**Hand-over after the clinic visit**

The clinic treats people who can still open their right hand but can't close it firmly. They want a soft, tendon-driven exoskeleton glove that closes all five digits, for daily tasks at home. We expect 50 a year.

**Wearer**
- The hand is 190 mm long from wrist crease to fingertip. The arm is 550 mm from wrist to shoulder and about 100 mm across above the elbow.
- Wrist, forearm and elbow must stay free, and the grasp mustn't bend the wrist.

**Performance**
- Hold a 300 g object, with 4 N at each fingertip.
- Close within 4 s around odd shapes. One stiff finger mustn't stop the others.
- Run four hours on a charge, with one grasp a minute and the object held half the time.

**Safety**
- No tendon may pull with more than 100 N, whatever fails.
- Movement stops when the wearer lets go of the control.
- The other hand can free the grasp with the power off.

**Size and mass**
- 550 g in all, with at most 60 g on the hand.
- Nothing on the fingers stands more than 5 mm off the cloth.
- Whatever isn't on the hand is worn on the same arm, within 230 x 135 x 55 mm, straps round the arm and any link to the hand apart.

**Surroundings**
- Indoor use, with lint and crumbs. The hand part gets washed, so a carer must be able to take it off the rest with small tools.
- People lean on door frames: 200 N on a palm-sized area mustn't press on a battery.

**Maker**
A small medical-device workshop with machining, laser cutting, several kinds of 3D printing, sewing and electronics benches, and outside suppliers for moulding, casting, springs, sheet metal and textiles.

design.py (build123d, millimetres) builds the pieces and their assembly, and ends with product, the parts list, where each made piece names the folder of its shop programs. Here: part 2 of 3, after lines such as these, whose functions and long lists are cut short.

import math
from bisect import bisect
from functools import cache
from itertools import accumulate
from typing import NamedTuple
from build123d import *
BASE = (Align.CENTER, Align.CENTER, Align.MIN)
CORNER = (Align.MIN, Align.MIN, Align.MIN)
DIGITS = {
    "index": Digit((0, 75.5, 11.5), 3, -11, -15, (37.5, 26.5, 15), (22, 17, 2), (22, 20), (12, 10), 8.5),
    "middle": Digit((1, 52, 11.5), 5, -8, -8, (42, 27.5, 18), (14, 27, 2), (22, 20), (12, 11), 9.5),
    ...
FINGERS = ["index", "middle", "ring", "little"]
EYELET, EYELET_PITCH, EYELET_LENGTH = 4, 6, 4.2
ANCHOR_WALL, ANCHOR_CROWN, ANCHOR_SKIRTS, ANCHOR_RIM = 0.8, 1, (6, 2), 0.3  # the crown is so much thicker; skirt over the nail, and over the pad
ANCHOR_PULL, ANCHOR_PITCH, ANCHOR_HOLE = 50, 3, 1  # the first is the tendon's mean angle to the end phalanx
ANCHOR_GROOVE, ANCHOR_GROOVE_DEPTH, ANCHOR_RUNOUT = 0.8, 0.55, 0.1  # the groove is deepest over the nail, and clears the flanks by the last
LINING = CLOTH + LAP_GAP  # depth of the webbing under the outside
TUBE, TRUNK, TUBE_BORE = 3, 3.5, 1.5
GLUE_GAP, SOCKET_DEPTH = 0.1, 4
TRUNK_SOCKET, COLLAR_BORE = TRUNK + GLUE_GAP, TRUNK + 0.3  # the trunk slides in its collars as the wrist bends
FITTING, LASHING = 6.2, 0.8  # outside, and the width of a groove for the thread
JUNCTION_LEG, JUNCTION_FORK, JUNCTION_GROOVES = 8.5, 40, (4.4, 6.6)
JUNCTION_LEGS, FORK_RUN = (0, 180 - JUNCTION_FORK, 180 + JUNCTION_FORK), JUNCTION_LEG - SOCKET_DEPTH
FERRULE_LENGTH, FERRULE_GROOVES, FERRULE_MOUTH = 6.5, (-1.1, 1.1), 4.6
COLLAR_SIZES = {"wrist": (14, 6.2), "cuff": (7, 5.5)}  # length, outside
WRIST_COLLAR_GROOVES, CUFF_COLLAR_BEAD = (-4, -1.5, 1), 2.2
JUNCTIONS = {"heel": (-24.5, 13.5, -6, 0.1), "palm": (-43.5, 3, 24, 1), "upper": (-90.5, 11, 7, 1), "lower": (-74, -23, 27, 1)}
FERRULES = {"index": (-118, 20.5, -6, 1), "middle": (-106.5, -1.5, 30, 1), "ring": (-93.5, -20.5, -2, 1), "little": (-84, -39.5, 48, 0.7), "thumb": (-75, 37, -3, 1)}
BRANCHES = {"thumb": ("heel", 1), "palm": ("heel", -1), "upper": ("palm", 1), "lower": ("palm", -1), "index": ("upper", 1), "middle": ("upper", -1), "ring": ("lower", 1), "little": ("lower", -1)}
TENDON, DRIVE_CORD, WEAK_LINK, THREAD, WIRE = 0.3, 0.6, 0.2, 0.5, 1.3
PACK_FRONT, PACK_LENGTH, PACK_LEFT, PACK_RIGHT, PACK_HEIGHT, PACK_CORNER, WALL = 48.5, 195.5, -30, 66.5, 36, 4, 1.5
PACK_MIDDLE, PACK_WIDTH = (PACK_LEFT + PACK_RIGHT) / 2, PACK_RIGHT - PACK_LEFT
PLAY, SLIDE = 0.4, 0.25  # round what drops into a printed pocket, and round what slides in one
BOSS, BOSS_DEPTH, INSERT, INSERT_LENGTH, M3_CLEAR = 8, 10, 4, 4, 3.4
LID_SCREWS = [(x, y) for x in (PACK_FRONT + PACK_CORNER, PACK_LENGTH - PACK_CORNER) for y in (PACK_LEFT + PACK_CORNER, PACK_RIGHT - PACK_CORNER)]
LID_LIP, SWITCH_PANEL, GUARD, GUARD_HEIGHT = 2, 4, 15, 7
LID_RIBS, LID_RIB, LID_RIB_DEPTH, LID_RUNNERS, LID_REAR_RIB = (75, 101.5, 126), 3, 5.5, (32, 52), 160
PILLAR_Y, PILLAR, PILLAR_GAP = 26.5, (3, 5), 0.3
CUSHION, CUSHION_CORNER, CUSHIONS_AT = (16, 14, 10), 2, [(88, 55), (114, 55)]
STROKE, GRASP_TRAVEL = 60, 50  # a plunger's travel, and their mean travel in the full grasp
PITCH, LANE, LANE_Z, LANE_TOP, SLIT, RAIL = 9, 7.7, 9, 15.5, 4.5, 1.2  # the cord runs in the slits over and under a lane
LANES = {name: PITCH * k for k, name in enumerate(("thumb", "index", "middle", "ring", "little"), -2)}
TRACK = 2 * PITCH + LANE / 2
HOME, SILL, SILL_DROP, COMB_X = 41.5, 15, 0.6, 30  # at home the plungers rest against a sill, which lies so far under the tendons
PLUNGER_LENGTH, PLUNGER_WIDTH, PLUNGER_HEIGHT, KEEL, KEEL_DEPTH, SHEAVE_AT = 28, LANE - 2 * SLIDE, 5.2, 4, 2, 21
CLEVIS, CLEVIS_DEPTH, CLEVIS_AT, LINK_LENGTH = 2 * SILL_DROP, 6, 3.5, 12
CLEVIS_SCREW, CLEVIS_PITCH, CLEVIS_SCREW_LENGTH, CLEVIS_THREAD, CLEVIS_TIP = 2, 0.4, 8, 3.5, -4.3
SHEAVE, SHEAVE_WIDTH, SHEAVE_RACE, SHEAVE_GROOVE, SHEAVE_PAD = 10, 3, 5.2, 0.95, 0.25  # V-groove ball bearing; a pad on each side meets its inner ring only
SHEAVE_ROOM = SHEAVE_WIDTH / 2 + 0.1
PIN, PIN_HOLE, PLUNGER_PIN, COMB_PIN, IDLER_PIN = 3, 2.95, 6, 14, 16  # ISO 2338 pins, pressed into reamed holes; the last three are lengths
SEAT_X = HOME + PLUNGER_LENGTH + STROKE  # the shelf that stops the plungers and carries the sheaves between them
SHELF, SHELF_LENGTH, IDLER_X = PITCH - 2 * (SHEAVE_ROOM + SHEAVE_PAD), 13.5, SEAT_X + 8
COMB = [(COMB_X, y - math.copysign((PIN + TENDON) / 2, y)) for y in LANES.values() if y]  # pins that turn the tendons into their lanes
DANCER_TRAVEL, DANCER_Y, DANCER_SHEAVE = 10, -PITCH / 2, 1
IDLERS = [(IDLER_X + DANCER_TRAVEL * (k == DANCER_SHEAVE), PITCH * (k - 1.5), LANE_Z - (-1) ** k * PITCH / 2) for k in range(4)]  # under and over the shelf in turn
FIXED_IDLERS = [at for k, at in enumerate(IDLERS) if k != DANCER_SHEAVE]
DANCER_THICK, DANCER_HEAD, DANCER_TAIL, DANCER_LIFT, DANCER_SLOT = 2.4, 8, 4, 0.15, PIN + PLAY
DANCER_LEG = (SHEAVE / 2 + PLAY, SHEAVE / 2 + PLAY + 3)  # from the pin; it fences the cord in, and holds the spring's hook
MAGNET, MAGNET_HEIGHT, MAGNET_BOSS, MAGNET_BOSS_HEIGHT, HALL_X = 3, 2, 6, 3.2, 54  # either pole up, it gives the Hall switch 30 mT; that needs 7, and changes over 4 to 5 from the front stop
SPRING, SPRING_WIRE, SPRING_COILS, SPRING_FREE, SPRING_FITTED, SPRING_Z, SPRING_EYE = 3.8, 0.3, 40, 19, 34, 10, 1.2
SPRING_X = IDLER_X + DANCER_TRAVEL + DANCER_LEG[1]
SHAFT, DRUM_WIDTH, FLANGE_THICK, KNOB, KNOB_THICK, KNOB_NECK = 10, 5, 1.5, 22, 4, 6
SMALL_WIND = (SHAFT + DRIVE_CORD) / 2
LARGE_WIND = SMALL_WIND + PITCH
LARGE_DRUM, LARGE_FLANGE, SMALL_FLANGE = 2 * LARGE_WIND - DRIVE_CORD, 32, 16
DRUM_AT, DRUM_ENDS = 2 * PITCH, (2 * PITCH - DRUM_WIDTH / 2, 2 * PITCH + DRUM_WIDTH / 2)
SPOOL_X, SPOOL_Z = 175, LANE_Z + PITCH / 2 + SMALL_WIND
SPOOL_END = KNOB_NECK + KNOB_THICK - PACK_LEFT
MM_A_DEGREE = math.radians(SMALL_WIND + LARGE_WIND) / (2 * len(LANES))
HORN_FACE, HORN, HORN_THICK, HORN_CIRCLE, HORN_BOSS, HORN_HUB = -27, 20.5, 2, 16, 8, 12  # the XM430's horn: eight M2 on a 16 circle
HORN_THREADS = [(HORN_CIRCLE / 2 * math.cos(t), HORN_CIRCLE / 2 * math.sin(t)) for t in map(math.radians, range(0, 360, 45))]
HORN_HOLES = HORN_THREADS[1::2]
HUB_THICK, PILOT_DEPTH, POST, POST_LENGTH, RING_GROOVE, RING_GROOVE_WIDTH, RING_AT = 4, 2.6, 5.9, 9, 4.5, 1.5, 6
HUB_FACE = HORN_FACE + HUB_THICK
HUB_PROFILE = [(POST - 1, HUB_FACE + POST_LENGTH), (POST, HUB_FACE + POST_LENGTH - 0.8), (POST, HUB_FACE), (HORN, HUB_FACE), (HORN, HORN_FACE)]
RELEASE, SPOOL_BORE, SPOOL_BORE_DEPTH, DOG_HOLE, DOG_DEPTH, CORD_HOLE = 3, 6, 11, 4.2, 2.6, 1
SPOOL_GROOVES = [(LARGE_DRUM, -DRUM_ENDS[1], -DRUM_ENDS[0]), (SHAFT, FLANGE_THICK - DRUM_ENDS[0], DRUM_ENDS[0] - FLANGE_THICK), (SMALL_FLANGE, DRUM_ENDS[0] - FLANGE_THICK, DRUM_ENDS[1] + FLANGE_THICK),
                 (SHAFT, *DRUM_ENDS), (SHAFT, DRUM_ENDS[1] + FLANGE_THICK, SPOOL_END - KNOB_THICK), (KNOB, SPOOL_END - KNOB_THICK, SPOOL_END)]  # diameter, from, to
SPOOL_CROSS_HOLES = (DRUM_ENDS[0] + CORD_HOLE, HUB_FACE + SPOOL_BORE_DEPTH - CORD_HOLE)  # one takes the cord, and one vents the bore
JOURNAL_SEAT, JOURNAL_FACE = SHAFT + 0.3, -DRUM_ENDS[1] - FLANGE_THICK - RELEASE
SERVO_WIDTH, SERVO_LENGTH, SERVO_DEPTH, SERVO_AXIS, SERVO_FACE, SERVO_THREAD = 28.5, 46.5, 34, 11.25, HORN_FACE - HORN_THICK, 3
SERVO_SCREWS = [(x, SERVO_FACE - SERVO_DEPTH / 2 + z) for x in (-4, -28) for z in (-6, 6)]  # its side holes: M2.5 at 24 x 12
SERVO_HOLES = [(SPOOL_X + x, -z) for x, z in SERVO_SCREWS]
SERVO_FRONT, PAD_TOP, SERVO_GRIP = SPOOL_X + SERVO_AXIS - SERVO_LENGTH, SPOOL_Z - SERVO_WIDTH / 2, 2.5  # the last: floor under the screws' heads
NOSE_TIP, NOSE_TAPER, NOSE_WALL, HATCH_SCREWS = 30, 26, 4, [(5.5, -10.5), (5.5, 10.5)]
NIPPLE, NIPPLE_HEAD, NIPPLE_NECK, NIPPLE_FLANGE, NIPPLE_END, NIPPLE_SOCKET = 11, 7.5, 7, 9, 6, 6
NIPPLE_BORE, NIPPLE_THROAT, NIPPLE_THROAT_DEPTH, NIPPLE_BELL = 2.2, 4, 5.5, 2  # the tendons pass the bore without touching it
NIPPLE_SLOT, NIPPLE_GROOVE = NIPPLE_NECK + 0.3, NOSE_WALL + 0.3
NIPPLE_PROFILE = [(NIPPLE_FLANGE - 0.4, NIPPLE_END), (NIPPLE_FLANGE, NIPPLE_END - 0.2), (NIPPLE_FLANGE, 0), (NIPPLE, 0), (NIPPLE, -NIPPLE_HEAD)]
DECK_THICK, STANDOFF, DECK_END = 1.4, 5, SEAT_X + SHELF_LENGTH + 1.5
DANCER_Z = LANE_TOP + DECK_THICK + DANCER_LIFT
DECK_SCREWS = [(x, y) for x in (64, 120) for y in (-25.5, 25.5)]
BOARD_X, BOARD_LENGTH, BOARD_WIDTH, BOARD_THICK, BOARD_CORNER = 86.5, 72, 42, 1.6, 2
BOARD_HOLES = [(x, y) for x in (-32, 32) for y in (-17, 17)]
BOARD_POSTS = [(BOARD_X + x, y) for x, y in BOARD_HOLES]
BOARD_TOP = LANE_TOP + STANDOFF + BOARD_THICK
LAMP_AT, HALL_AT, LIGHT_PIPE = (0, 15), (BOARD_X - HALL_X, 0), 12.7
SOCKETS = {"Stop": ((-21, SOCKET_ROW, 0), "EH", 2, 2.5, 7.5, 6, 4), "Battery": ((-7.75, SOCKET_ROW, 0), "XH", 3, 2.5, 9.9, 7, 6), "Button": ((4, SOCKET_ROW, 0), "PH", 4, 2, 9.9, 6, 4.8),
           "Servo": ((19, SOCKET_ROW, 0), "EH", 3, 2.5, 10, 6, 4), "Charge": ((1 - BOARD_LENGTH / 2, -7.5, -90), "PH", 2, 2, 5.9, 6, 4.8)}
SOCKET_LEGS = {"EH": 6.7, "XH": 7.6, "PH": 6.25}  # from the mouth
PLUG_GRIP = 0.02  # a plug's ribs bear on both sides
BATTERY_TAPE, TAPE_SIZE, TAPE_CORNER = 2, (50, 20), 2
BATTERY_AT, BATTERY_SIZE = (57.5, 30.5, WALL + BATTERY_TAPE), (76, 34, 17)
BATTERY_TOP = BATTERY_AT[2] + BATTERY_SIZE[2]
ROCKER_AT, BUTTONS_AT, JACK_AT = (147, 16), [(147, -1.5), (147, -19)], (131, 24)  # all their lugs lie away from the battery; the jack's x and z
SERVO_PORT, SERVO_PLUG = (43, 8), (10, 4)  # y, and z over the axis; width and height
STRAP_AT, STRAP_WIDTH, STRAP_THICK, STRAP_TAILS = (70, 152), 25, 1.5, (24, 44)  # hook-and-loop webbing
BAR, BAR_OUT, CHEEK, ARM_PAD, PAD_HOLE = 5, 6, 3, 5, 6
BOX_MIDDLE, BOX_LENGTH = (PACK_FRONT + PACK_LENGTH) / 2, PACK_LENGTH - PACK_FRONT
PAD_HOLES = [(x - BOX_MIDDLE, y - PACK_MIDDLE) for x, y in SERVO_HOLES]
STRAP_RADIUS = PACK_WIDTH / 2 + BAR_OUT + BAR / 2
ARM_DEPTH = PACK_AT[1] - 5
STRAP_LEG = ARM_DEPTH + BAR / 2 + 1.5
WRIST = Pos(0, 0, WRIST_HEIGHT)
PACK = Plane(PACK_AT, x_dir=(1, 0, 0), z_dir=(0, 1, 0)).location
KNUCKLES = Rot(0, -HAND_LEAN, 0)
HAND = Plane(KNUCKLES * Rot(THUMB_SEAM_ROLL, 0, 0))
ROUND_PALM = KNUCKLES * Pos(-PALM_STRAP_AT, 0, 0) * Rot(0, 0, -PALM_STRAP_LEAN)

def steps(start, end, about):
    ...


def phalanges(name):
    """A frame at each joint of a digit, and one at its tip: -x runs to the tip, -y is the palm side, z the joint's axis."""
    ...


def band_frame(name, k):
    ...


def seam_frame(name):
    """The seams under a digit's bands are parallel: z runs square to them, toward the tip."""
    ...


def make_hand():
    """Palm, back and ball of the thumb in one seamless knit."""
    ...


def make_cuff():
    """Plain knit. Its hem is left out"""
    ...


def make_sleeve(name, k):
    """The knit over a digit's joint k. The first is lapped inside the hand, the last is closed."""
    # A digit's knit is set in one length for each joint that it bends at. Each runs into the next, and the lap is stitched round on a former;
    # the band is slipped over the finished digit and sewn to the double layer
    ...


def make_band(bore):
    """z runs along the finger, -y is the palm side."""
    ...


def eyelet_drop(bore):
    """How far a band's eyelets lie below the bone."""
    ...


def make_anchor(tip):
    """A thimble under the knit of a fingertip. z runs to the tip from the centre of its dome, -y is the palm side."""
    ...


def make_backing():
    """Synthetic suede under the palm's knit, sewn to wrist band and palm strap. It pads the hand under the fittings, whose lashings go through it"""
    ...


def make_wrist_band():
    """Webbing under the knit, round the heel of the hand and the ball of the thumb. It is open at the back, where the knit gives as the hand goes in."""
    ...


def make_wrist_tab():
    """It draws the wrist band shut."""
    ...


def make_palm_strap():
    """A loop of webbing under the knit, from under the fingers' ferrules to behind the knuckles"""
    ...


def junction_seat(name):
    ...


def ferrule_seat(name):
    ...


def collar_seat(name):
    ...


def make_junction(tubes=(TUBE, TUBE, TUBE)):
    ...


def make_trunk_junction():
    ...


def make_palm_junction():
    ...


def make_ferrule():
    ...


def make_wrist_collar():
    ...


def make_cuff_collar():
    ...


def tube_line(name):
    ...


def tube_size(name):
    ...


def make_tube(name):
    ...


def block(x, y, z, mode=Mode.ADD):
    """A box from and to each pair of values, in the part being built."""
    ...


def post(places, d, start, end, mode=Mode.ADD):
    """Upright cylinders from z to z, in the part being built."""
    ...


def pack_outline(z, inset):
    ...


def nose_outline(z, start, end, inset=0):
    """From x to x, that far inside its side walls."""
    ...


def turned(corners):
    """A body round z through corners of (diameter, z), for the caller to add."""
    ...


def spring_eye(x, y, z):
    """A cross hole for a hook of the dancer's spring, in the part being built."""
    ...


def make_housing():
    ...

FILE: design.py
def make_lid():
    over_servo, lamp = SPOOL_Z + SERVO_WIDTH / 2 + PLAY - PACK_HEIGHT, [(BOARD_X - LAMP_AT[0], -LAMP_AT[1])]
    with BuildPart() as lid:
        extrude(pack_outline(0, 0), WALL)
        chamfer(lid.edges().group_by(Axis.Z)[-1], 0.8)
        extrude(pack_outline(0, WALL + PLAY), -LID_LIP)
        chamfer(lid.edges().group_by(Axis.Z)[0], 0.4)
        extrude(pack_outline(0, WALL + PLAY + 1.4), -LID_LIP, mode=Mode.SUBTRACT)
        post(LID_SCREWS, BOSS + 1, -LID_LIP, 0, Mode.SUBTRACT)
        # A ring round each button keeps a knock from closing the hand.
        post(BUTTONS_AT, 13, WALL - SWITCH_PANEL, 0)
        post(BUTTONS_AT, GUARD + 3, WALL, WALL + GUARD_HEIGHT)
        post(BUTTONS_AT, GUARD, WALL, WALL + GUARD_HEIGHT, Mode.SUBTRACT)
        # Ribs that cross over the pillars, and runners over the servo, keep a leaning hand off board, battery and spool.
        for x in LID_RIBS:
            block((x - LID_RIB / 2, x + LID_RIB / 2), (PACK_LEFT + WALL + PLAY, PACK_RIGHT - WALL - PLAY), (-LID_RIB_DEPTH, 0))
        block((PACK_FRONT + WALL + PLAY, LID_RIBS[-1]), (PILLAR_Y - WALL / 2, PILLAR_Y + WALL / 2), (-LID_RIB_DEPTH, 0))
        for y in LID_RUNNERS:
            block((LID_RIBS[-1], SPOOL_X + SERVO_AXIS), (y - LID_RIB / 2, y + LID_RIB / 2), (over_servo, 0))
        for end, depth in ((-SERVO_FACE - PLAY, -LID_RIB_DEPTH), (LID_RUNNERS[-1], over_servo)):
            block((LID_REAR_RIB - LID_RIB / 2, LID_REAR_RIB + LID_RIB / 2), (PACK_LEFT + WALL + PLAY, end), (depth, 0))
        post(lamp, BOSS, -LID_LIP, 0)
        # A tongue shuts the slot over the spool's journal.
        block((SPOOL_X - JOURNAL_SEAT / 2 + SLIDE, SPOOL_X + JOURNAL_SEAT / 2 - SLIDE), (PACK_LEFT, PACK_LEFT + 3), (SPOOL_Z + JOURNAL_SEAT / 2 - PACK_HEIGHT, 0))
        post(LID_SCREWS, M3_CLEAR, 0, WALL, Mode.SUBTRACT)
        post(BUTTONS_AT, 7.2, WALL - SWITCH_PANEL, WALL, Mode.SUBTRACT)
        post(lamp, 3.2, -LID_LIP, WALL, Mode.SUBTRACT)
        with Locations(ROCKER_AT):
            Box(19.2, 12.9, WALL, align=BASE, mode=Mode.SUBTRACT)
    return lid.part


def make_hatch():
    """It shuts the nose, and its tongue keeps the nipple in its slot."""
    with BuildPart() as hatch:
        extrude(nose_outline(0, 0, PACK_FRONT - SLIDE), WALL)
        chamfer(hatch.edges().group_by(Axis.Z)[-1], 0.5)
        block((0, NOSE_WALL), (SLIDE - NIPPLE_SLOT / 2, NIPPLE_SLOT / 2 - SLIDE), (LANE_Z + NIPPLE_SLOT / 2 - LANE_TOP, 0))
        post(HATCH_SCREWS, M3_CLEAR, 0, WALL, Mode.SUBTRACT)
    return hatch.part


def make_deck():
    """It roofs the lanes, with their upper rails, fences the cord in behind the fixed sheaves, and carries the dancer and the board."""
    front, rail, ear = PACK_FRONT + WALL + SLIDE, LANE_Z + PLUNGER_HEIGHT / 2 + SLIDE - LANE_TOP, -PACK_LEFT - WALL - SLIDE
    idler_places, left, right = [at[:2] for at in FIXED_IDLERS], DANCER_Y - SHEAVE / 2 - 0.5, DANCER_Y + SHEAVE / 2 + 0.5
    with BuildPart() as deck:
        block((front, DECK_END), (-TRACK - WALL, TRACK + WALL), (0, DECK_THICK))
        block((DECK_END, SPRING_X + 2.5), (left, right), (0, DECK_THICK))
        for x in {x for x, _ in DECK_SCREWS}:
            block((x - BOSS / 2, x + BOSS / 2), (-ear, ear), (0, DECK_THICK))
        for y in LANES.values():
            for side in (1, -1):
                block((front, SEAT_X - SLIDE), (y + side * SLIT / 2, y + side * (LANE / 2 - PLAY)), (rail, 0))
        for fence in ((2 - DRUM_AT, left), (right, DRUM_AT - 2)):
            block((SEAT_X + SHELF_LENGTH + SLIDE, DECK_END), fence, (WALL + PLAY - LANE_TOP, 0))
        post(idler_places, SHEAVE_RACE, LANE_Z + PITCH / 2 + SHEAVE_ROOM - LANE_TOP, 0)
        post(BOARD_POSTS, BOSS, 0, STANDOFF)
        # Two studs under the board's middle guide the dancer's tail, and a slot guides its pin and ends its travel.
        post([(BOARD_X, DANCER_Y + side * (DANCER_TAIL + SLIDE)) for side in (1, -1)], DANCER_TAIL, 0, STANDOFF)
        post([(IDLER_X + PLAY / 2, DANCER_Y)], DANCER_SLOT, 0, DECK_THICK, Mode.SUBTRACT)
        block((IDLER_X + PLAY / 2, SPRING_X), (DANCER_Y - DANCER_SLOT / 2, DANCER_Y + DANCER_SLOT / 2), (0, DECK_THICK), Mode.SUBTRACT)
        post(BOARD_POSTS, INSERT, STANDOFF - INSERT_LENGTH, STANDOFF, Mode.SUBTRACT)
        post(BOARD_POSTS + DECK_SCREWS, M3_CLEAR, 0, STANDOFF, Mode.SUBTRACT)
        post(idler_places, PIN + PLAY, -1, DECK_THICK, Mode.SUBTRACT)
        post(LID_SCREWS[:1], BOSS + PLAY, 0, DECK_THICK, Mode.SUBTRACT)
    return deck.part


def make_dancer():
    """It slides on the deck, with its pin at the origin and its sheave under the deck. Its tail carries the magnet under the board."""
    magnet, eye = (HALL_X - IDLER_X, -DANCER_Y), SPRING_Z - DANCER_Z
    with BuildPart() as dancer:
        with BuildSketch():
            with Locations((DANCER_LEG[1], 0)):
                RectangleRounded(DANCER_LEG[1] + DANCER_HEAD / 2, DANCER_HEAD, 2, align=(Align.MAX, Align.CENTER))
            with Locations((magnet[0] / 2, 0)):
                SlotCenterToCenter(-magnet[0], DANCER_TAIL)
            with Locations((magnet[0], magnet[1] / 2)):
                Rectangle(DANCER_TAIL, magnet[1])
        extrude(amount=DANCER_THICK)
        post([magnet], MAGNET_BOSS, 0, MAGNET_BOSS_HEIGHT)
        block(DANCER_LEG, (-PIN / 2, PIN / 2), (eye - 2.5, 0))
        spring_eye(sum(DANCER_LEG) / 2, 0, eye)
        post([magnet], MAGNET + GLUE_GAP, 0, MAGNET_HEIGHT + SLIDE, Mode.SUBTRACT)
        post([(0, 0)], PIN_HOLE, 0, DANCER_THICK, Mode.SUBTRACT)
    return dancer.part


def make_plunger():
    """x runs back from its nose. A tendon hangs in its clevis, and the drive cord runs round its sheave."""
    top, cheek, room = PLUNGER_HEIGHT / 2, SHEAVE_ROOM + SHEAVE_PAD, SHEAVE / 2 + PLAY
    with BuildPart() as plunger:
        block((0, PLUNGER_LENGTH), (-PLUNGER_WIDTH / 2, PLUNGER_WIDTH / 2), (-top, top))
        chamfer(plunger.edges().filter_by(Axis.Z), 0.5)
        block((0, SHEAVE_AT - room), (-KEEL / 2, KEEL / 2), (-top - KEEL_DEPTH, -top))
        block((0, CLEVIS_DEPTH), (-LANE, LANE), (-CLEVIS / 2, CLEVIS / 2), Mode.SUBTRACT)
        post([(CLEVIS_AT, 0)], CLEVIS_SCREW + 0.2, 0, top, Mode.SUBTRACT)
        post([(CLEVIS_AT, 0)], CLEVIS_SCREW - CLEVIS_PITCH, -top - KEEL_DEPTH, 0, Mode.SUBTRACT)  # tapped after sintering
        block((SHEAVE_AT - room, SHEAVE_AT + room), (-cheek, cheek), (-top, top), Mode.SUBTRACT)
        with Locations(Pos(SHEAVE_AT, 0, 0) * Rot(90, 0, 0)):
            Cylinder(top - 0.1, 2 * cheek)
            Cylinder(top, 2 * SHEAVE_ROOM, mode=Mode.SUBTRACT)
            Cylinder(PIN_HOLE / 2, PLUNGER_WIDTH, mode=Mode.SUBTRACT)
    return plunger.part


def make_spring():
    with BuildPart() as spring:
        add(turned([(SPRING, 0), (SPRING, SPRING_FITTED), (SPRING - 2 * SPRING_WIRE, SPRING_FITTED), (SPRING - 2 * SPRING_WIRE, 0)]))
    return spring.part


def make_hub():
    """It is screwed to the servo's horn. The spool slides on its post, and the friction ring keeps it where it is put."""
    ends = [HUB_FACE + RING_AT + side * RING_GROOVE_WIDTH / 2 for side in (-1, 1)]
    with BuildPart() as hub:
        add(turned([(0, HUB_FACE + POST_LENGTH), *HUB_PROFILE, (HORN_BOSS + 0.6, HORN_FACE), (HORN_BOSS, HORN_FACE + 0.3), (HORN_BOSS, HORN_FACE + PILOT_DEPTH), (0, HORN_FACE + PILOT_DEPTH)]))
        add(turned([(RING_GROOVE, ends[0]), (HORN, ends[0]), (HORN, ends[1]), (RING_GROOVE, ends[1])]), mode=Mode.SUBTRACT)
        post(HORN_HOLES, 2.2, HORN_FACE, HUB_FACE, Mode.SUBTRACT)
    return hub.part


def make_spool():
    """Large drum, small drum, journal and knob in one. Each end of the cord goes through a hole to a knot, and keeps a dead turn."""
    floor = HUB_FACE + SPOOL_BORE_DEPTH
    with BuildPart() as spool:
        add(turned([(0, floor + 0.3 * SPOOL_BORE), (SPOOL_BORE, floor), (SPOOL_BORE, HUB_FACE + 0.5), (SPOOL_BORE + 1, HUB_FACE), (LARGE_FLANGE, HUB_FACE), (LARGE_FLANGE, SPOOL_END), (0, SPOOL_END)]))
        for d, start, end in SPOOL_GROOVES:
            add(turned([(d, start), (LARGE_FLANGE + 1, start), (LARGE_FLANGE + 1, end), (d, end)]), mode=Mode.SUBTRACT)
        with Locations(*HORN_THREADS):
            add(turned([(0, HUB_FACE), (DOG_HOLE, HUB_FACE), (DOG_HOLE, HUB_FACE + DOG_DEPTH), (0, HUB_FACE + DOG_DEPTH + 0.3 * DOG_HOLE)]), mode=Mode.SUBTRACT)
        post([(LARGE_WIND + CORD_HOLE / 3, 0)], CORD_HOLE, -DRUM_ENDS[0], FLANGE_THICK - DRUM_ENDS[0], Mode.SUBTRACT)
        with Locations(*[Pos(0, 0, z) * Rot(0, 90, 0) for z in SPOOL_CROSS_HOLES]):
            Cylinder(CORD_HOLE / 2, SHAFT + 1, mode=Mode.SUBTRACT)
    return spool.part


def make_nipple():
    """The trunk ends in it, and the tendons fan out over its bell."""
    bottom, floor = NIPPLE_SOCKET - NIPPLE_HEAD, NIPPLE_END - NIPPLE_THROAT_DEPTH
    with BuildPart() as nipple:
        add(turned([(NIPPLE_THROAT, NIPPLE_END), *NIPPLE_PROFILE, (TRUNK_SOCKET + 0.6, -NIPPLE_HEAD), (TRUNK_SOCKET, 0.3 - NIPPLE_HEAD), (TRUNK_SOCKET, bottom), (NIPPLE_BORE, bottom),
                    (NIPPLE_BORE, floor - 0.3 * (NIPPLE_THROAT - NIPPLE_BORE)), (NIPPLE_THROAT, floor)]))
        fillet(nipple.edges().group_by(Axis.Z)[-1].sort_by(SortBy.RADIUS)[0], NIPPLE_BELL)
        add(turned([(NIPPLE_NECK, 0), (NIPPLE, 0), (NIPPLE, NIPPLE_GROOVE), (NIPPLE_NECK, NIPPLE_GROOVE)]), mode=Mode.SUBTRACT)
    return nipple.part


def make_board():
    with BuildPart() as board:
        with BuildSketch():
            RectangleRounded(BOARD_LENGTH, BOARD_WIDTH, BOARD_CORNER)
            with Locations(BOARD_HOLES):
                Circle(1.6, mode=Mode.SUBTRACT)
        extrude(amount=BOARD_THICK)
    return board.part


def make_battery_pad():
    """Self-adhesive hook-and-loop, both halves as one piece"""
    with BuildPart() as pad:
        with BuildSketch():
            RectangleRounded(*TAPE_SIZE, TAPE_CORNER)
        extrude(amount=BATTERY_TAPE)
    return pad.part


def make_cushion():
    """Soft foam on the lid. It clears the battery, and is there to catch it ahead of the ribs should it leave its pad."""
    with BuildPart() as cushion:
        with BuildSketch():
            RectangleRounded(*CUSHION[:2], CUSHION_CORNER)
        extrude(amount=CUSHION[2])
    return cushion.part


def make_arm_pad():
    """A key reaches the servo's screws through its holes."""
    with BuildPart() as pad:
        with BuildSketch():
            RectangleRounded(BOX_LENGTH - 6, PACK_WIDTH - 6, PACK_CORNER)
            with Locations(PAD_HOLES):
                Circle(PAD_HOLE / 2, mode=Mode.SUBTRACT)
        extrude(amount=ARM_PAD)
    return pad.part


def make_strap():
    """Round the arm and back over both bars: the short tail is sewn down, the long one hooks on. y is up from the arm's middle."""
    bar, r = STRAP_RADIUS - BAR / 2, BAR / 2
    with BuildPart() as strap:
        with BuildSketch():
            with Locations((0, 0)):
                Circle(STRAP_RADIUS + STRAP_THICK)
                Circle(STRAP_RADIUS, mode=Mode.SUBTRACT)
            Rectangle(3 * STRAP_RADIUS, 2 * STRAP_RADIUS, align=(Align.CENTER, Align.MIN), mode=Mode.SUBTRACT)
            for side, tail in zip((1, -1), STRAP_TAILS):
                with BuildSketch(mode=Mode.PRIVATE) as fold:
                    Circle(r + STRAP_THICK)
                    Circle(r, mode=Mode.SUBTRACT)
                    Rectangle(20, 20, align=(Align.CENTER, Align.MAX), mode=Mode.SUBTRACT)
                    for way, length in ((side, STRAP_LEG), (-side, tail)):
                        with Locations((way * (r + STRAP_THICK / 2), -length / 2)):
                            Rectangle(STRAP_THICK, length)
                with Locations((side * bar, STRAP_LEG)):
                    add(fold.sketch)
        extrude(amount=STRAP_WIDTH / 2, both=True)
    return strap.part


# ---------------------------------------------------------------- Bought parts
def make_servo():
    """Its output axis is z, with the middle lane at z = 0; y is up."""
    back, front = SERVO_FACE - SERVO_DEPTH, SERVO_AXIS - SERVO_LENGTH
    with BuildPart() as servo:
        block((front, SERVO_AXIS), (-SERVO_WIDTH / 2, SERVO_WIDTH / 2), (back, SERVO_FACE))
        chamfer(servo.edges().filter_by(Axis.Z), 2)
        post([(0, 0)], HORN + 0.5, SERVO_FACE - 0.8, SERVO_FACE, Mode.SUBTRACT)
        post([(0, 0)], HORN_HUB + 0.1, SERVO_FACE - 3, SERVO_FACE, Mode.SUBTRACT)
        with Locations(*[Pos(x, -SERVO_WIDTH / 2, z) * Rot(-90, 0, 0) for x, z in SERVO_SCREWS]):
            Cylinder(1.25, SERVO_THREAD, align=BASE, mode=Mode.SUBTRACT)
        with Locations((front + 2.5, SERVO_PORT[1], -SERVO_PORT[0])):
            Box(5, SERVO_PLUG[1], SERVO_PLUG[0], mode=Mode.SUBTRACT)
    return servo.part


def make_horn():
    with BuildPart() as horn:
        post([(0, 0)], HORN, SERVO_FACE, HORN_FACE)
        post([(0, 0)], HORN_HUB, SERVO_FACE - 3, SERVO_FACE)
        post([(0, 0)], HORN_BOSS - 0.05, HORN_FACE, HORN_FACE + 2.2)
        post(HORN_THREADS, 2, SERVO_FACE, HORN_FACE, Mode.SUBTRACT)
    return horn.part


def make_ring(bore, outside, length):
    """A bearing's ring, an insert or a magnet."""
    with BuildPart() as ring:
        add(turned([(bore, 0), (outside, 0), (outside, length), (bore, length)]))
    return ring.part


def make_sheave():
    """The outer ring of a V-groove bearing."""
    side, bore = SHEAVE_WIDTH / 2, SHEAVE_RACE + 0.1
    with BuildPart() as sheave:
        add(turned([(bore, -side), (SHEAVE, -side), (SHEAVE, -SHEAVE_GROOVE), (SHEAVE - 2 * SHEAVE_GROOVE, 0), (SHEAVE, SHEAVE_GROOVE), (SHEAVE, side), (bore, side)]))
    return sheave.part


def make_pin(length):
    with BuildPart() as pin:
        Cylinder(PIN / 2, length, align=BASE)
        chamfer(pin.edges().filter_by(GeomType.CIRCLE), 0.3)
    return pin.part


def make_screw(d, length, head, height, key, button=False):
    with BuildPart() as screw:
        crown = [(head, 0.15 * height), (0.91 * head, 0.4 * height), (0.4 * head, height)] if button else [(head, height - 0.2), (head - 0.4, height)]
        add(turned([(0, -length), (d * 0.76, -length), (d, d * 0.12 - length), (d, 0), (head, 0), *crown, (0, height)]))
        with BuildSketch(Plane.XY.offset(height)):
            RegularPolygon(key / 2, 6, major_radius=False)
        extrude(amount=-0.55 * height, mode=Mode.SUBTRACT)
    return screw.part


def make_clevis_screw():
    """Headless, with a slot and a plain shank; its tip is at z = 0."""
    d, length = CLEVIS_SCREW, CLEVIS_SCREW_LENGTH
    with BuildPart() as screw:
        add(turned([(0, 0), (d - 0.5, 0), (d, 0.25), (d, length - 0.2), (d - 0.4, length), (0, length)]))
        block((-0.15, 0.15), (-d, d), (length - 0.8, length), Mode.SUBTRACT)
    return screw.part


def make_nut(d, across, thick):
    with BuildPart() as nut:
        with BuildSketch():
            RegularPolygon(across / 2, 6, major_radius=False)
            Circle(d / 2, mode=Mode.SUBTRACT)
        extrude(amount=thick)
    return nut.part


def make_o_ring():
    with BuildPart() as ring:
        Torus(RING_GROOVE / 2 + 0.5, 0.5)
    return ring.part


def make_battery():
    with BuildPart() as battery:
        Box(*BATTERY_SIZE, align=CORNER)
        fillet(battery.edges().filter_by(Axis.X), 2)
    return battery.part


def make_button():
    with BuildPart() as button:
        add(turned([(0, -12), (9.5, -12), (9.5, -SWITCH_PANEL), (7, -SWITCH_PANEL), (7, 2.5), (5, 2.5), (5, 6), (4, 6.5), (0, 6.5)]))
        for side in (1, -1):
            block((side * 1, side * 3), (-0.3, 0.3), (-16, -12))
    return button.part


def make_rocker():
    with BuildPart() as rocker:
        block((-9.5, 9.5), (-6.35, 6.35), (-11, 0))
        block((-10.5, 10.5), (-7.5, 7.5), (0, 2))
        with BuildSketch(Plane.XZ):
            Polygon((-8.3, 2), (8.3, 2), (8.3, 5.1), (-8.3, 3.1), align=None)
        extrude(amount=5, both=True)
        for side in (1, -1):
            block((side * 3.1, side * 3.9), (-2.4, 2.4), (-17.1, -11))
    return rocker.part


def make_jack():
    with BuildPart() as jack:
        add(turned([(0, -13), (6.5, -13), (6.5, -8), (8, -8), (8, 0), (10, 0), (10, 2), (5.6, 2), (5.6, -7), (2, -7), (2, 0), (0, 0)]))
    return jack.part


def make_light_pipe():
    with BuildPart() as pipe:
        add(turned([(0, -LIGHT_PIPE), (3, -LIGHT_PIPE), (3, 0), (3.8, 0), (3, 0.7), (0, 0.9)]))
    return pipe.part


def make_limit_switch():
    """A Hall switch in its SOT-23 case."""
    with BuildPart() as switch:
        block((-0.8, 0.8), (-1.45, 1.45), (0, 1.1))
        for x, y in ((-1, -0.95), (-1, 0.95), (1, 0)):
            block((x * 0.8, x * 1.4), (y - 0.2, y + 0.2), (0, 0.2))
    return switch.part


def make_socket(name):
    """Its mouth faces -y. The rib inside keys the plug."""
    series, ways, pitch, width, depth, height = SOCKETS[name][1:]
    legs = SOCKET_LEGS[series]
    with BuildPart() as socket:
        block((-width / 2, width / 2), (0, depth), (0, height))
        for x in (pitch * (k - (ways - 1) / 2) for k in range(ways)):
            block((x - 0.3, x + 0.3), (depth, legs + 0.3), (height / 2 - 0.3, height / 2 + 0.3))
            block((x - 0.3, x + 0.3), (legs - 0.3, legs + 0.3), (0, height / 2))
        add(make_plug(name, 0), mode=Mode.SUBTRACT)
    return socket.part


def make_plug(name, grip=PLUG_GRIP):
    width, depth, height = SOCKETS[name][4:]
    with BuildPart() as plug:
        block((0.7 - grip - width / 2, width / 2 - 0.7 + grip), (-2.5, depth - 1.2), (0.6, height - 0.6))
        block((-0.5, 0.5), (0, depth - 1.2), (height - 1.1, height), Mode.SUBTRACT)
        block((-width / 2, width / 2), (-2.5, -1.5), (0.6, height - 0.2))
    return plug.part


def make_servo_plug():
    with BuildPart() as plug:
        Box(7.5, SERVO_PLUG[0] + 2 * PLUG_GRIP, SERVO_PLUG[1])
    return plug.part


# ---------------------------------------------------------------- Places
def sleeve(name, k):
    return WRIST * seam_frame(name).location * make_sleeve(name, k)


ALONG = Plane((0, 0, 0), x_dir=(0, 0, 1), z_dir=(-1, 0, 0)).location  # from a phalanx's frame to that of a band or an anchor


def band_place(name, k):
    return WRIST * band_frame(name, k) * ALONG


def anchor_place(name):
    return WRIST * phalanges(name)[-1] * Pos(DIGITS[name].tip + LINING, 0, 0) * ALONG


IN_PACK = WRIST * PACK
SPOOL = IN_PACK * Plane((SPOOL_X, 0, SPOOL_Z), x_dir=(1, 0, 0), z_dir=(0, -1, 0)).location
UP_THE_ARM = lambda x, y, z: IN_PACK * Plane((x, y, z), x_dir=(0, 1, 0), z_dir=(1, 0, 0)).location
DANCER = IN_PACK * Pos(IDLER_X + DANCER_TRAVEL, DANCER_Y, DANCER_Z)
JACK = IN_PACK * Plane((JACK_AT[0], PACK_LEFT, JACK_AT[1]), x_dir=(1, 0, 0), z_dir=(0, -1, 0)).location
ON_BOARD = IN_PACK * Pos(BOARD_X, 0, BOARD_TOP) * Rot(0, 0, 180)
ON_LID = IN_PACK * Pos(0, 0, PACK_HEIGHT + WALL)
PLUNGERS = {name: IN_PACK * Pos(HOME, y, LANE_Z) for name, y in LANES.items()}
SHEAVES = [place * Pos(SHEAVE_AT, 0, 0) * Rot(90, 0, 0) for place in PLUNGERS.values()] + [IN_PACK * Pos(*at) for at in IDLERS]
SERVO_JACK = (SERVO_FRONT + 1.25, SERVO_PORT[0], SPOOL_Z + SERVO_PORT[1])


def socket_place(name):
    x, y, turn = SOCKETS[name][0]
    return ON_BOARD * Pos(x, y, 0) * Rot(0, 0, turn)

if __name__ == "__main__":
    bands = {bore: make_band(bore) for bore in {b for d in DIGITS.values() for b in d.bands}}
    anchors = {tip: make_anchor(tip) for tip in {d.tip for d in DIGITS.values()}}
    sized_bands = lambda bore: [band_place(n, k) * bands[bore] for n, d in DIGITS.items() for k, b in enumerate(d.bands) if b == bore]
    sized_anchors = lambda tip: [anchor_place(n) * anchors[tip] for n, d in DIGITS.items() if d.tip == tip]
    junction, ferrule, plunger, strap, cushion, clevis_screw = make_junction(), make_ferrule(), make_plunger(), make_strap(), make_cushion(), make_clevis_screw()
    insert, button, button_nut = make_ring(3, INSERT, -INSERT_LENGTH), make_button(), make_nut(7, 10, 2)
    sheave, race, pins = make_sheave(), make_ring(PIN, SHEAVE_RACE, SHEAVE_WIDTH), {length: make_pin(length) for length in (PLUNGER_PIN, COMB_PIN, IDLER_PIN)}
    case_screw, horn_screw, servo_screw = make_screw(3, 6, 5.7, 1.65, 2, True), make_screw(2, 6, 3.8, 2, 1.5), make_screw(2.5, 5, 4.7, 1.4, 1.5, True)
    assembly = Compound(children=[
        WRIST * HAND.location * make_hand(),  # Hand-1
        WRIST * make_cuff(),  # Cuff-1
        WRIST * KNUCKLES * make_backing(),  # Palm backing-1
        WRIST * make_wrist_band(),  # Wrist band-1
        WRIST * make_wrist_tab(),  # Wrist tab-1
        WRIST * ROUND_PALM * make_palm_strap(),  # Palm strap-1
        sleeve("index", 0),  # Index finger root sleeve-1
        sleeve("index", 1),  # Index finger middle sleeve-1
        sleeve("index", 2),  # Index finger tip sleeve-1
        sleeve("middle", 0),  # Middle finger root sleeve-1
        sleeve("middle", 1),  # Middle finger middle sleeve-1
        sleeve("middle", 2),  # Middle finger tip sleeve-1
        sleeve("ring", 0),  # Ring finger root sleeve-1
        sleeve("ring", 1),  # Ring finger middle sleeve-1
        sleeve("ring", 2),  # Ring finger tip sleeve-1
        sleeve("little", 0),  # Little finger root sleeve-1
        sleeve("little", 1),  # Little finger middle sleeve-1
        sleeve("little", 2),  # Little finger tip sleeve-1
        sleeve("thumb", 0),  # Thumb root sleeve-1
        sleeve("thumb", 1),  # Thumb tip sleeve-1
        *sized_bands(16),  # Finger band 16
        *sized_bands(18),  # Finger band 18
        *sized_bands(20),  # Finger band 20
        *sized_bands(22),  # Finger band 22
        *sized_bands(23),  # Thumb band
        *sized_anchors(7.5),  # Fingertip anchor 15
        *sized_anchors(8.5),  # Fingertip anchor 17
        *sized_anchors(9.5),  # Fingertip anchor 19
        WRIST * junction_seat("heel") * make_trunk_junction(),  # Trunk junction-1
        WRIST * junction_seat("palm") * make_palm_junction(),  # Palm junction-1
        *[WRIST * junction_seat(name) * junction for name in ("upper", "lower")],  # Y junction
        *[WRIST * ferrule_seat(name) * ferrule for name in FERRULES],  # Branch ferrule
        WRIST * collar_seat("wrist") * make_wrist_collar(),  # Wrist collar-1
        WRIST * collar_seat("cuff") * make_cuff_collar(),  # Cuff collar-1
        WRIST * make_tube("trunk"),  # Trunk tube-1
        WRIST * make_tube("thumb"),  # Thumb tube-1
        WRIST * make_tube("palm"),  # Palm tube-1
        WRIST * make_tube("upper"),  # Upper tube-1
        WRIST * make_tube("lower"),  # Lower tube-1
        WRIST * make_tube("index"),  # Index tube-1
        WRIST * make_tube("middle"),  # Middle tube-1
        WRIST * make_tube("ring"),  # Ring tube-1
        WRIST * make_tube("little"),  # Little tube-1
        UP_THE_ARM(0, 0, LANE_Z) * make_nipple(),  # Trunk nipple-1
        IN_PACK * make_housing(),  # Housing-1
        IN_PACK * Pos(0, 0, PACK_HEIGHT) * make_lid(),  # Lid-1
        IN_PACK * Pos(0, 0, LANE_TOP) * make_hatch(),  # Hatch-1
        IN_PACK * Pos(0, 0, LANE_TOP) * make_deck(),  # Deck-1
        IN_PACK * Pos(BOX_MIDDLE, PACK_MIDDLE, -ARM_PAD) * make_arm_pad(),  # Arm pad-1
        *[IN_PACK * Plane((x, PACK_MIDDLE, -ARM_DEPTH), x_dir=(0, 1, 0), z_dir=(1, 0, 0)).location * strap for x in STRAP_AT],  # Arm strap
        *[place * plunger for place in PLUNGERS.values()],  # Plunger
        *[place * Pos(CLEVIS_AT, 0, CLEVIS_TIP) * clevis_screw for place in PLUNGERS.values()],  # Clevis screw
        DANCER * make_dancer(),  # Dancer-1
        DANCER * Pos(0, 0, DANCER_THICK - COMB_PIN) * pins[COMB_PIN],  # Dancer pin-1
        DANCER * Pos(HALL_X - IDLER_X, -DANCER_Y, SLIDE) * make_ring(0, MAGNET, MAGNET_HEIGHT),  # Magnet-1
        UP_THE_ARM(SPRING_X, DANCER_Y, SPRING_Z) * make_spring(),  # Dancer spring-1
        *[place * sheave for place in SHEAVES],  # Sheave outer ring
        *[place * Pos(0, 0, -SHEAVE_WIDTH / 2) * race for place in SHEAVES],  # Sheave inner ring
        *[place * Pos(0, 0, -PLUNGER_PIN / 2) * pins[PLUNGER_PIN] for place in SHEAVES[:len(LANES)]],  # Plunger pin
        *[IN_PACK * Pos(x, y, 0.5) * pins[IDLER_PIN] for x, y, _ in FIXED_IDLERS],  # Idler pin
        *[IN_PACK * Pos(x, y, LANE_TOP - 0.2 - COMB_PIN) * pins[COMB_PIN] for x, y in COMB],  # Comb pin
        SPOOL * make_servo(),  # Servo-1
        SPOOL * make_horn(),  # Servo horn-1
        SPOOL * make_hub(),  # Drive hub-1
        *[SPOOL * Pos(x, y, HUB_FACE) * horn_screw for x, y in HORN_HOLES],  # Horn screw
        SPOOL * Pos(0, 0, HUB_FACE + RING_AT) * make_o_ring(),  # Friction ring-1
        SPOOL * make_spool(),  # Spool-1
        *[IN_PACK * Pos(x, y, PAD_TOP - SERVO_GRIP) * Rot(180, 0, 0) * servo_screw for x, y in SERVO_HOLES],  # Servo screw
        *[IN_PACK * Pos(x, y, LANE_TOP) * insert for x, y in DECK_SCREWS + HATCH_SCREWS],  # Insert
        *[IN_PACK * Pos(x, y, PACK_HEIGHT) * insert for x, y in LID_SCREWS],  # Insert
        *[IN_PACK * Pos(x, y, LANE_TOP + STANDOFF) * insert for x, y in BOARD_POSTS],  # Insert
        *[IN_PACK * Pos(x, y, LANE_TOP + DECK_THICK) * case_screw for x, y in DECK_SCREWS],  # Deck screw
        *[IN_PACK * Pos(x, y, LANE_TOP + WALL) * case_screw for x, y in HATCH_SCREWS],  # Hatch screw
        *[ON_BOARD * Pos(x, y, 0) * case_screw for x, y in BOARD_HOLES],  # Board screw
        *[ON_LID * Pos(x, y, 0) * case_screw for x, y in LID_SCREWS],  # Lid screw
        ON_BOARD * Pos(0, 0, -BOARD_THICK) * make_board(),  # Controller board-1
        ON_BOARD * Pos(*HALL_AT, 0) * make_limit_switch(),  # Limit switch-1
        socket_place("Stop") * make_socket("Stop"),  # Stop socket-1
        socket_place("Stop") * make_plug("Stop"),  # Stop plug-1
        socket_place("Battery") * make_socket("Battery"),  # Battery socket-1
        socket_place("Battery") * make_plug("Battery"),  # Battery plug-1
        socket_place("Button") * make_socket("Button"),  # Button socket-1
        socket_place("Button") * make_plug("Button"),  # Button plug-1
        socket_place("Servo") * make_socket("Servo"),  # Servo socket-1
        socket_place("Servo") * make_plug("Servo"),  # Servo plug-1
        socket_place("Charge") * make_socket("Charge"),  # Charge socket-1
        socket_place("Charge") * make_plug("Charge"),  # Charge plug-1
        IN_PACK * Pos(*SERVO_JACK) * make_servo_plug(),  # Servo end plug-1
        IN_PACK * Pos(*BATTERY_AT) * Pos(BATTERY_SIZE[0] / 2, BATTERY_SIZE[1] / 2, -BATTERY_TAPE) * make_battery_pad(),  # Battery pad-1
        IN_PACK * Pos(*BATTERY_AT) * make_battery(),  # Battery-1
        *[ON_LID * Pos(x, y, -WALL - CUSHION[2]) * cushion for x, y in CUSHIONS_AT],  # Battery cushion
        ON_LID * Pos(*ROCKER_AT, 0) * make_rocker(),  # Stop switch-1
        *[ON_LID * Pos(x, y, 0) * Rot(0, 0, 90) * button for x, y in BUTTONS_AT],  # Push button
        *[ON_LID * Pos(x, y, 0) * button_nut for x, y in BUTTONS_AT],  # Button nut
        ON_BOARD * Pos(*LAMP_AT, PACK_HEIGHT + WALL - BOARD_TOP) * make_light_pipe(),  # Light pipe-1
        JACK * make_jack(),  # Charging jack-1
        JACK * Pos(0, 0, -WALL - 2) * make_nut(8, 11, 2),  # Jack nut-1
    ])

    # ------------------------------------------------------------ The product
    point = lambda place, *at: [round(v, 3) for v in (place * Pos(*at)).position]
    way = lambda place, *along: [round(v, 5) for v in ((place * Pos(*along)).position - place.position).normalized()]
    copies = lambda name, count, first=1: [f"{name}-{k}" for k in range(first, first + count)]
    made = lambda name, material, finish, **more: {name: {"folder": name.lower().replace(" ", "_"), "material": material, "finish": finish, **more}}
    bought = lambda name, what, **more: {name: {"bought": what, **more}}
    tapped = lambda d, pitch, start, end, male=False: {"male": male, "d": d, "pitch": pitch, "from": list(start), "to": list(end)}

    SLEEVES = {n: [f"{n.title()} finger {part} sleeve" for part in ("root", "middle", "tip")] for n in FINGERS} | {"thumb": ["Thumb root sleeve", "Thumb tip sleeve"]}
    JOINTS = {n: [f"{n} {joint}" for joint in ("knuckle", "middle joint", "end joint")] for n in FINGERS} | {"thumb": ["thumb knuckle", "thumb end joint"]}
    LINKS = {n: [f"{n} {link} phalanx" for link in ("first", "middle", "end")] for n in FINGERS} | {"thumb": ["thumb first phalanx", "thumb end phalanx"]}
    FULL_BEND = {"thumb": (55, 80), **dict.fromkeys(FINGERS, (90, 90, 90))}
    PAST_STRAIGHT = 12  # the knit has no stop; the wearer's joints go about this far
    GRASP = {"index": (50, 64, 46), "middle": (58, 76, 52), "ring": (64, 66, 46), "little": (82, 76, 50), "thumb": (33, 36)}  # thumb and index tips pinch what is 8 thick
    RESTING = {"thumb": (12, 4)}  # the thumb's knuckle counts from its own metacarpal
    CARRIED, counted = {}, []
    for n, d in DIGITS.items():
        kinds = ["Thumb band" if n == "thumb" else f"Finger band {b}" for b in d.bands] + [f"Fingertip anchor {2 * d.tip:.0f}"]
        CARRIED[n] = [f"{kind}-{counted.count(kind) + 1}" for kind in kinds]
        counted += kinds
    FITTINGS = dict(zip(JUNCTIONS, ("Trunk junction-1", "Palm junction-1", *copies("Y junction", 2)))) | {n: f"Branch ferrule-{k}" for k, n in enumerate(FERRULES, 1)}
    TUBES = {n: f"{n.title()} tube" for n in ("trunk", *BRANCHES)}
    NUMBER = {n: k for k, n in enumerate(LANES, 1)}
    RINGS = [(f"Sheave inner ring-{k}", f"Sheave outer ring-{k}") for k in range(1, len(SHEAVES) + 1)]
    SHEAVE_PINS, SHEAVE_CARRIERS = copies("Plunger pin", len(LANES)) + copies("Idler pin", len(FIXED_IDLERS)), [f"{n} plunger" for n in LANES] + ["hand"] * len(FIXED_IDLERS)
    ON_DANCER = len(LANES) + DANCER_SHEAVE
    SHEAVE_PINS.insert(ON_DANCER, "Dancer pin-1")
    SHEAVE_CARRIERS.insert(ON_DANCER, "dancer")
    CLOSED = GRASP_TRAVEL / MM_A_DEGREE
    SERVO = "smart servo XM430-W210, 11.1 V, 2.7 N m stall, 70 rpm, 212.6:1, with 12-bit multi-turn encoder and driver"
    CABLE_HOUSING = f"cable housing {TRUNK} x {TUBE_BORE}: clear jacket, stainless coil, PTFE liner"
    BALL_BEARING = "V-groove ball bearing, shielded, 3 x 10 x 3"
    UP, UP_ARM, RIGHT = way(IN_PACK, 0, 0, 1), way(IN_PACK, 1, 0, 0), way(IN_PACK, 0, 1, 0)
    DOWN, DOWN_ARM, LEFT = ([-v for v in w] for w in (UP, UP_ARM, RIGHT))
    by = lambda direction, distance: [v * distance for v in direction]
    stop = lambda body, place, at, along: [body, point(place, *at), way(place, *along)]
    backwards = lambda through: [[body, at, by(along, -1)] for body, at, along in reversed(through)]

    def finger_joints(n):
        d, start = DIGITS[n], RESTING.get(n, DIGITS[n].bends)
        return [{"name": JOINTS[n][k], "type": "hinge", "on": (["hand"] + LINKS[n])[k], "moves": LINKS[n][k], "at": point(WRIST * frame, 0, 0, 0), "axis": way(frame, 0, 0, 1),
                 "range": [-start[k] - PAST_STRAIGHT, FULL_BEND[n][k] - start[k]], "flexes": f"{SLEEVES[n][k]}-1"} for k, frame in enumerate(phalanges(n)[:len(d.lengths)])]

    def route(n):
        """The tubes that a digit's tendon runs through, from the pack."""
        return ["trunk"] if n == "heel" else route(BRANCHES[n][0]) + [n]

    def over_digit(n, side):
        """One leg of a tendon: through the eyelets on that side, round the knit, in and out of the thimble's flank, and up its groove to the top."""
        d, end, pull = DIGITS[n], LINKS[n][-1], anchor_place(n) * Rot(-ANCHOR_PULL, 0, 0)
        through = [stop(LINKS[n][k], band_place(n, k), (side * EYELET_PITCH / 2, -eyelet_drop(bore), z), (0, 0, 1)) for k, bore in enumerate(d.bands) for z in (-EYELET_LENGTH / 2, EYELET_LENGTH / 2)]
        through.append(stop(end, pull, (side * (d.tip + LINING + TENDON / 2), 0, -ANCHOR_PITCH), (0, 0, 1)))
        through += [stop(end, pull, (side * (d.tip - ANCHOR_WALL / 2), 0, out * ANCHOR_PITCH / 2), (side * out, 0, 1)) for out in (-1, 1)]
        floor, drop = d.tip + ANCHOR_RUNOUT + TENDON / 2, ANCHOR_GROOVE_DEPTH + ANCHOR_RUNOUT
        return through + [stop(end, pull, (side * floor * math.cos(t), 0, floor * math.sin(t) - drop), (-side * math.sin(t), 0, math.cos(t))) for t in map(math.radians, (30, 60, 90))]

    def weak_link(n):
        """A loop of aramid thread. It is tied on a jig, and each lot is pulled until the loop parts, at 80 N: 40 N in each of its two legs.
        Should the current limit fail, it breaks before a finger or a tube is hurt. The fitter ties the tendon to it."""
        side, knot = (CLEVIS_SCREW + WEAK_LINK) / 2, CLEVIS_AT - LINK_LENGTH
        spread = (side - WEAK_LINK / 2) / LINK_LENGTH
        places = (((knot, WEAK_LINK / 2), (1, spread)), ((CLEVIS_AT, side), (1, 0)), ((CLEVIS_AT + side, 0), (0, -1)), ((CLEVIS_AT, -side), (-1, 0)), ((knot, -WEAK_LINK / 2), (-1, spread)))
        return [stop(f"{n} plunger", PLUNGERS[n], (*at, 0), (*along, 0)) for at, along in places]

    def tendon_leg(n, side):
        """From the weak link to the top of the thimble. In the trunk the ten legs lie in a ring, in the order in which the forks part them."""
        lane, lift, turn = LANES[n], side * TENDON / 2, side * math.pi * (NUMBER[n] - 0.5) / len(LANES)
        bell = Vector(NIPPLE_END - NIPPLE_BELL / 2, math.copysign(NIPPLE_THROAT / 2, lane) if lane else 0, LANE_Z + lift)
        comb = Vector(COMB_X, lane, LANE_Z + lift)
        fan = (bell - comb).normalized()
        through = [stop(f"{n} plunger", PLUNGERS[n], (CLEVIS_AT - LINK_LENGTH, 0, lift), (-1, 0, 0)), stop("hand", IN_PACK, comb, (-1, 0, 0))]
        through += [stop("hand", IN_PACK, at, fan) for at in (comb + Vector(-0.5, 0, 0) + fan, bell)]
        for tube in route(n):
            line = tube_line(tube)
            for at in steps(0, 1, min(10 / line.length, 1 / 3)):
                along = line % at
                thumbward = (Vector(0, 0, 1) - along * along.Z).normalized()
                off = thumbward * side * TENDON if tube == n else (thumbward * math.cos(turn) + along.cross(thumbward) * math.sin(turn)) * TUBE_BORE / 3
                through.append(stop("hand", WRIST, line @ at + off, along))
        return through + [stop("hand", WRIST * ferrule_seat(n), (-FERRULE_LENGTH / 2, side * TENDON, 0), (-1, 0, 0))] + over_digit(n, side)

    def tendon(n):
        """It is tied just taut with the hand flat and its plunger at home."""
        return tendon_leg(n, 1) + backwards(tendon_leg(n, -1))[1:]

    def lashings():
        """The turns of thread that hold the fittings down, each from the knit over a barrel and back."""
        legs = [junction_seat(name) * Rot(0, 0, angle) for name in JUNCTIONS for angle in JUNCTION_LEGS]
        turns = [(leg, x, FITTING, LASHING) for leg in legs for x in JUNCTION_GROOVES] + [(ferrule_seat(name), x, FITTING, LASHING) for name in FERRULES for x in FERRULE_GROOVES]
        turns += [(collar_seat("wrist"), x, COLLAR_SIZES["wrist"][1], LASHING) for x in WRIST_COLLAR_GROOVES] + [(collar_seat("cuff"), side * CUFF_COLLAR_BEAD / 3, COLLAR_SIZES["cuff"][1], 0) for side in (1, -1)]
        for place, x, outside, groove in turns:
            r, knit = (outside - groove + THREAD) / 2, -outside / 2
            yield [stop("hand", WRIST * place, (x, y, z), along) for y, z, along in ((r, knit, (0, 0, 1)), (r, 0, (0, 0, 1)), (0, r, (0, -1, 0)), (-r, 0, (0, 0, -1)), (-r, knit, (0, 0, -1)))]

    def drive_cord():
        """From the small drum round each plunger's sheave and the sheave after it, to the large drum."""
        def wound(radius, z):
            turns = [SPOOL * Rot(0, 0, -90 + angle) * Pos(radius, 0, z - math.copysign(1.5 * DRIVE_CORD, z) * angle / 450) for angle in range(45, 451, 45)]
            return [["hand", point(SPOOL, 0, -radius, z), UP_ARM]] + [["spool", point(place, 0, 0, 0), way(place, 0, 1, 0)] for place in turns]

        def half_round(body, at, start, bulge):
            """Half a turn about a sheave's middle, from the side start over the side bulge."""
            turns = [(start * math.cos(t) + bulge * math.sin(t), bulge * math.cos(t) - start * math.sin(t)) for t in map(math.radians, range(0, 181, 45))]
            return [[body, point(IN_PACK, *(Vector(at) + out * PITCH / 2)), way(IN_PACK, *along)] for out, along in turns]

        through = backwards(wound(SMALL_WIND, DRUM_AT))
        for k, (n, y) in enumerate(LANES.items()):
            through += half_round(f"{n} plunger", (HOME + SHEAVE_AT, y, LANE_Z), Vector(0, 0, (-1) ** k), Vector(-1, 0, 0))
            if k < len(IDLERS):
                through += half_round(SHEAVE_CARRIERS[len(LANES) + k], IDLERS[k], Vector(0, -1, 0), Vector(1, 0, 0))
        return through + wound(LARGE_WIND, -DRUM_AT)

    def lead(colour, *stops):
        """A wire in the pack, through (x, y, z) places with their ways."""
        return {"d": WIRE, "finish": f"{colour} plastic", "through": [stop("hand", IN_PACK, at, along) for at, along in stops]}

    def from_plug(name, k):
        ways, pitch, _, _, height = SOCKETS[name][2:]
        plug = IN_PACK.inverse() * socket_place(name)
        return point(plug, pitch * (k - (ways - 1) / 2), -2.5, height / 2), way(plug, 0, -1, 0)

    def along_bay(name, k, lane, z, heading):
        """From a plug into a lane over the battery."""
        start = from_plug(name, k)
        return start, ((start[0][0] + heading * 8, lane, z), (heading, 0, 0))

    def stop_lead(colour, k):
        """The leads to the lid are long enough for it to be laid open."""
        x, y, z = ROCKER_AT[0] + 7 * k - 3.5, ROCKER_AT[1] + 2.4, PACK_HEIGHT + WALL - 15.5
        lane = BATTERY_AT[1] + 1.6 * k
        return lead(colour, *along_bay("Stop", k, lane, z + 1, 1), ((LID_RIBS[-1] + 2, lane, z + 1), (1, 0, 0)), ((x - 5 - 4 * k, y + 5.5 + 2 * k, z), (1, 0, 0)), ((x, y, z), (0, -1, 0)))

    def button_lead(colour, k):
        x, y = BUTTONS_AT[k // 2][0] - 0.3, BUTTONS_AT[k // 2][1] + 2 - 4 * (k % 2)
        run, lane, high, z = 134.5 - 1.6 * k, 36 - 1.6 * k, PACK_HEIGHT - LID_RIB_DEPTH - 1, PACK_HEIGHT + WALL - 15
        return lead(colour, *along_bay("Button", k, lane, high, 1), ((run - 5, lane, high), (1, 0, 0)), ((run, lane - 5, high), (0, -1, 0)), ((run, y + 11, high), (0, -1, 0)), ((x, y, z), (1, 0, 0)))

    def battery_lead(colour, k):
        lane = 34 - 1.6 * k
        return lead(colour, *along_bay("Battery", k, lane, BATTERY_TOP + 1.5, -1), ((BATTERY_AT[0] + 14, lane, BATTERY_TOP + 1.2), (-1, 0, 0)), ((BATTERY_AT[0] + 6, lane, BATTERY_TOP), (-1, 0, -0.3)))

    def servo_lead(colour, k):
        lane = SERVO_JACK[1] + 2.5 * (1 - k)
        return lead(colour, *along_bay("Servo", k, lane, SERVO_JACK[2], 1), ((SERVO_JACK[0] - 3.75, lane, SERVO_JACK[2]), (1, 0, 0)))

    def charge_lead(colour, k):
        x = JACK_AT[0] + 1.5 - 3 * k
        return lead(colour, from_plug("Charge", k), ((x, -3, 24.5), (0, -1, 0)), ((x, PACK_LEFT + 13, JACK_AT[1] - 1), (0, -1, 0)))

    put = lambda names, start, travel, **more: {"put": [names] if isinstance(names, str) else names, "from": start, "travel": travel, **more}

    def digit_steps(n):
        """A digit is sewn up and into the hand first; then its bands are slipped over it."""
        cloth, bands = [f"{name}-1" for name in SLEEVES[n]], CARRIED[n][:-1]
        out = lambda k: way(band_place(n, k), 0, 0, 1)
        root = put(cloth[0], out(0) if n == "thumb" else way(KNUCKLES, -1, 0, 0), 70 if n == "thumb" else 35)
        tip = {"group": f"{n} tip", "steps": [{"put": [cloth[-1]]}, put(CARRIED[n][-1], way(anchor_place(n), 0, 0, -1), 45)]}
        laps = [put(name, out(k), 20) for k, name in enumerate(cloth[1:-1] + [f"@{n} tip"])]
        return [root, tip, *laps, *[{"put": [band], "along": under} for band, under in zip(bands, cloth[1:])]]

    def slid_on(collar):
        """A collar goes along the trunk from its end."""
        line, place = tube_line("trunk"), collar_seat(collar).position
        stops = [line @ at for at in steps(line.param_at_point(line.closest_points(place)[0]), 1, 8 / line.length)] + [line @ 1 + (line % 1) * 10]
        return {"put": [f"{collar.title()} collar-1"], "path": [list(b - a) for a, b in zip(stops, stops[1:])]}

    def branch_steps(n):
        line = tube_line(n)
        return [put(f"{TUBES[n]}-1", list(line % 0), 8), put(FITTINGS[n], list(line % 1), 8)]

    def plunger_steps(n):
        k = NUMBER[n]
        parts = [{"put": [f"Plunger-{k}"]}, put(list(RINGS[k - 1]), UP, 12), put(f"Plunger pin-{k}", LEFT, 10)]
        return [{"group": f"{n} plunger", "steps": parts}, {"put": [f"@{n} plunger"], "path": [by(UP_ARM, 20), by(UP, 40)]}]

    product = {
        "name": "ExoFlex tendon-driven soft hand exoskeleton glove",
        "yearly": 50,
        "pieces": {
            **made("Hand", "fabric", "black fabric"), **made("Cuff", "fabric", "black fabric"),
            **{k: v for names in SLEEVES.values() for name in names for k, v in made(name, "fabric", "black fabric").items()},
            **{k: v for name in (*sorted(set(counted)), "Trunk junction", "Palm junction", "Y junction", "Branch ferrule", "Wrist collar", "Cuff collar") for k, v in made(name, "PA12", "#9a948d plastic").items()},
            **{k: v for name in ("Palm backing", "Wrist band", "Wrist tab", "Palm strap") for k, v in made(name, "fabric", "black fabric").items()},
            **{k: v for n, name in TUBES.items() if tube_size(n) == TUBE for k, v in made(name, "PA6", "clear", flexible=True).items()},
            **made("Housing", "PA12", "dark grey plastic"), **made("Lid", "PA12", "dark grey plastic"), **made("Hatch", "PA12", "dark grey plastic"), **made("Deck", "PA12", "grey plastic"),
            **made("Arm pad", "foam", "black foam"), **made("Battery cushion", "foam", "black foam"), **made("Battery pad", "fabric", "black fabric"), **made("Arm strap", "fabric", "black fabric"),
            **made("Trunk nipple", "brass C360", "brass"), **made("Plunger", "PA12", "grey plastic", threads=[tapped(CLEVIS_SCREW, CLEVIS_PITCH, (CLEVIS_AT, 0, -CLEVIS / 2), (CLEVIS_AT, 0, -PLUNGER_HEIGHT / 2 - KEEL_DEPTH))]),
            **made("Dancer", "PA12", "grey plastic"), **made("Dancer spring", "spring steel", "steel"),
            **made("Drive hub", "aluminium 6061-T6", "aluminium"), **made("Spool", "acetal (POM)", "white plastic"), **made("Controller board", "FR4", "green"),
            **bought("Trunk tube", CABLE_HOUSING, finish="clear", grams=13, flexible=True), **bought("Palm tube", CABLE_HOUSING, finish="clear", grams=0.4, flexible=True),
            **bought("Servo", SERVO, finish="black plastic", grams=77, threads=[tapped(2.5, 0.45, (x, -SERVO_WIDTH / 2, z), (x, SERVO_THREAD - SERVO_WIDTH / 2, z)) for x, z in SERVO_SCREWS]),
            **bought("Servo horn", SERVO, finish="aluminium", grams=5, threads=[tapped(2, 0.4, (x, y, HORN_FACE), (x, y, SERVO_FACE)) for x, y in HORN_THREADS]),
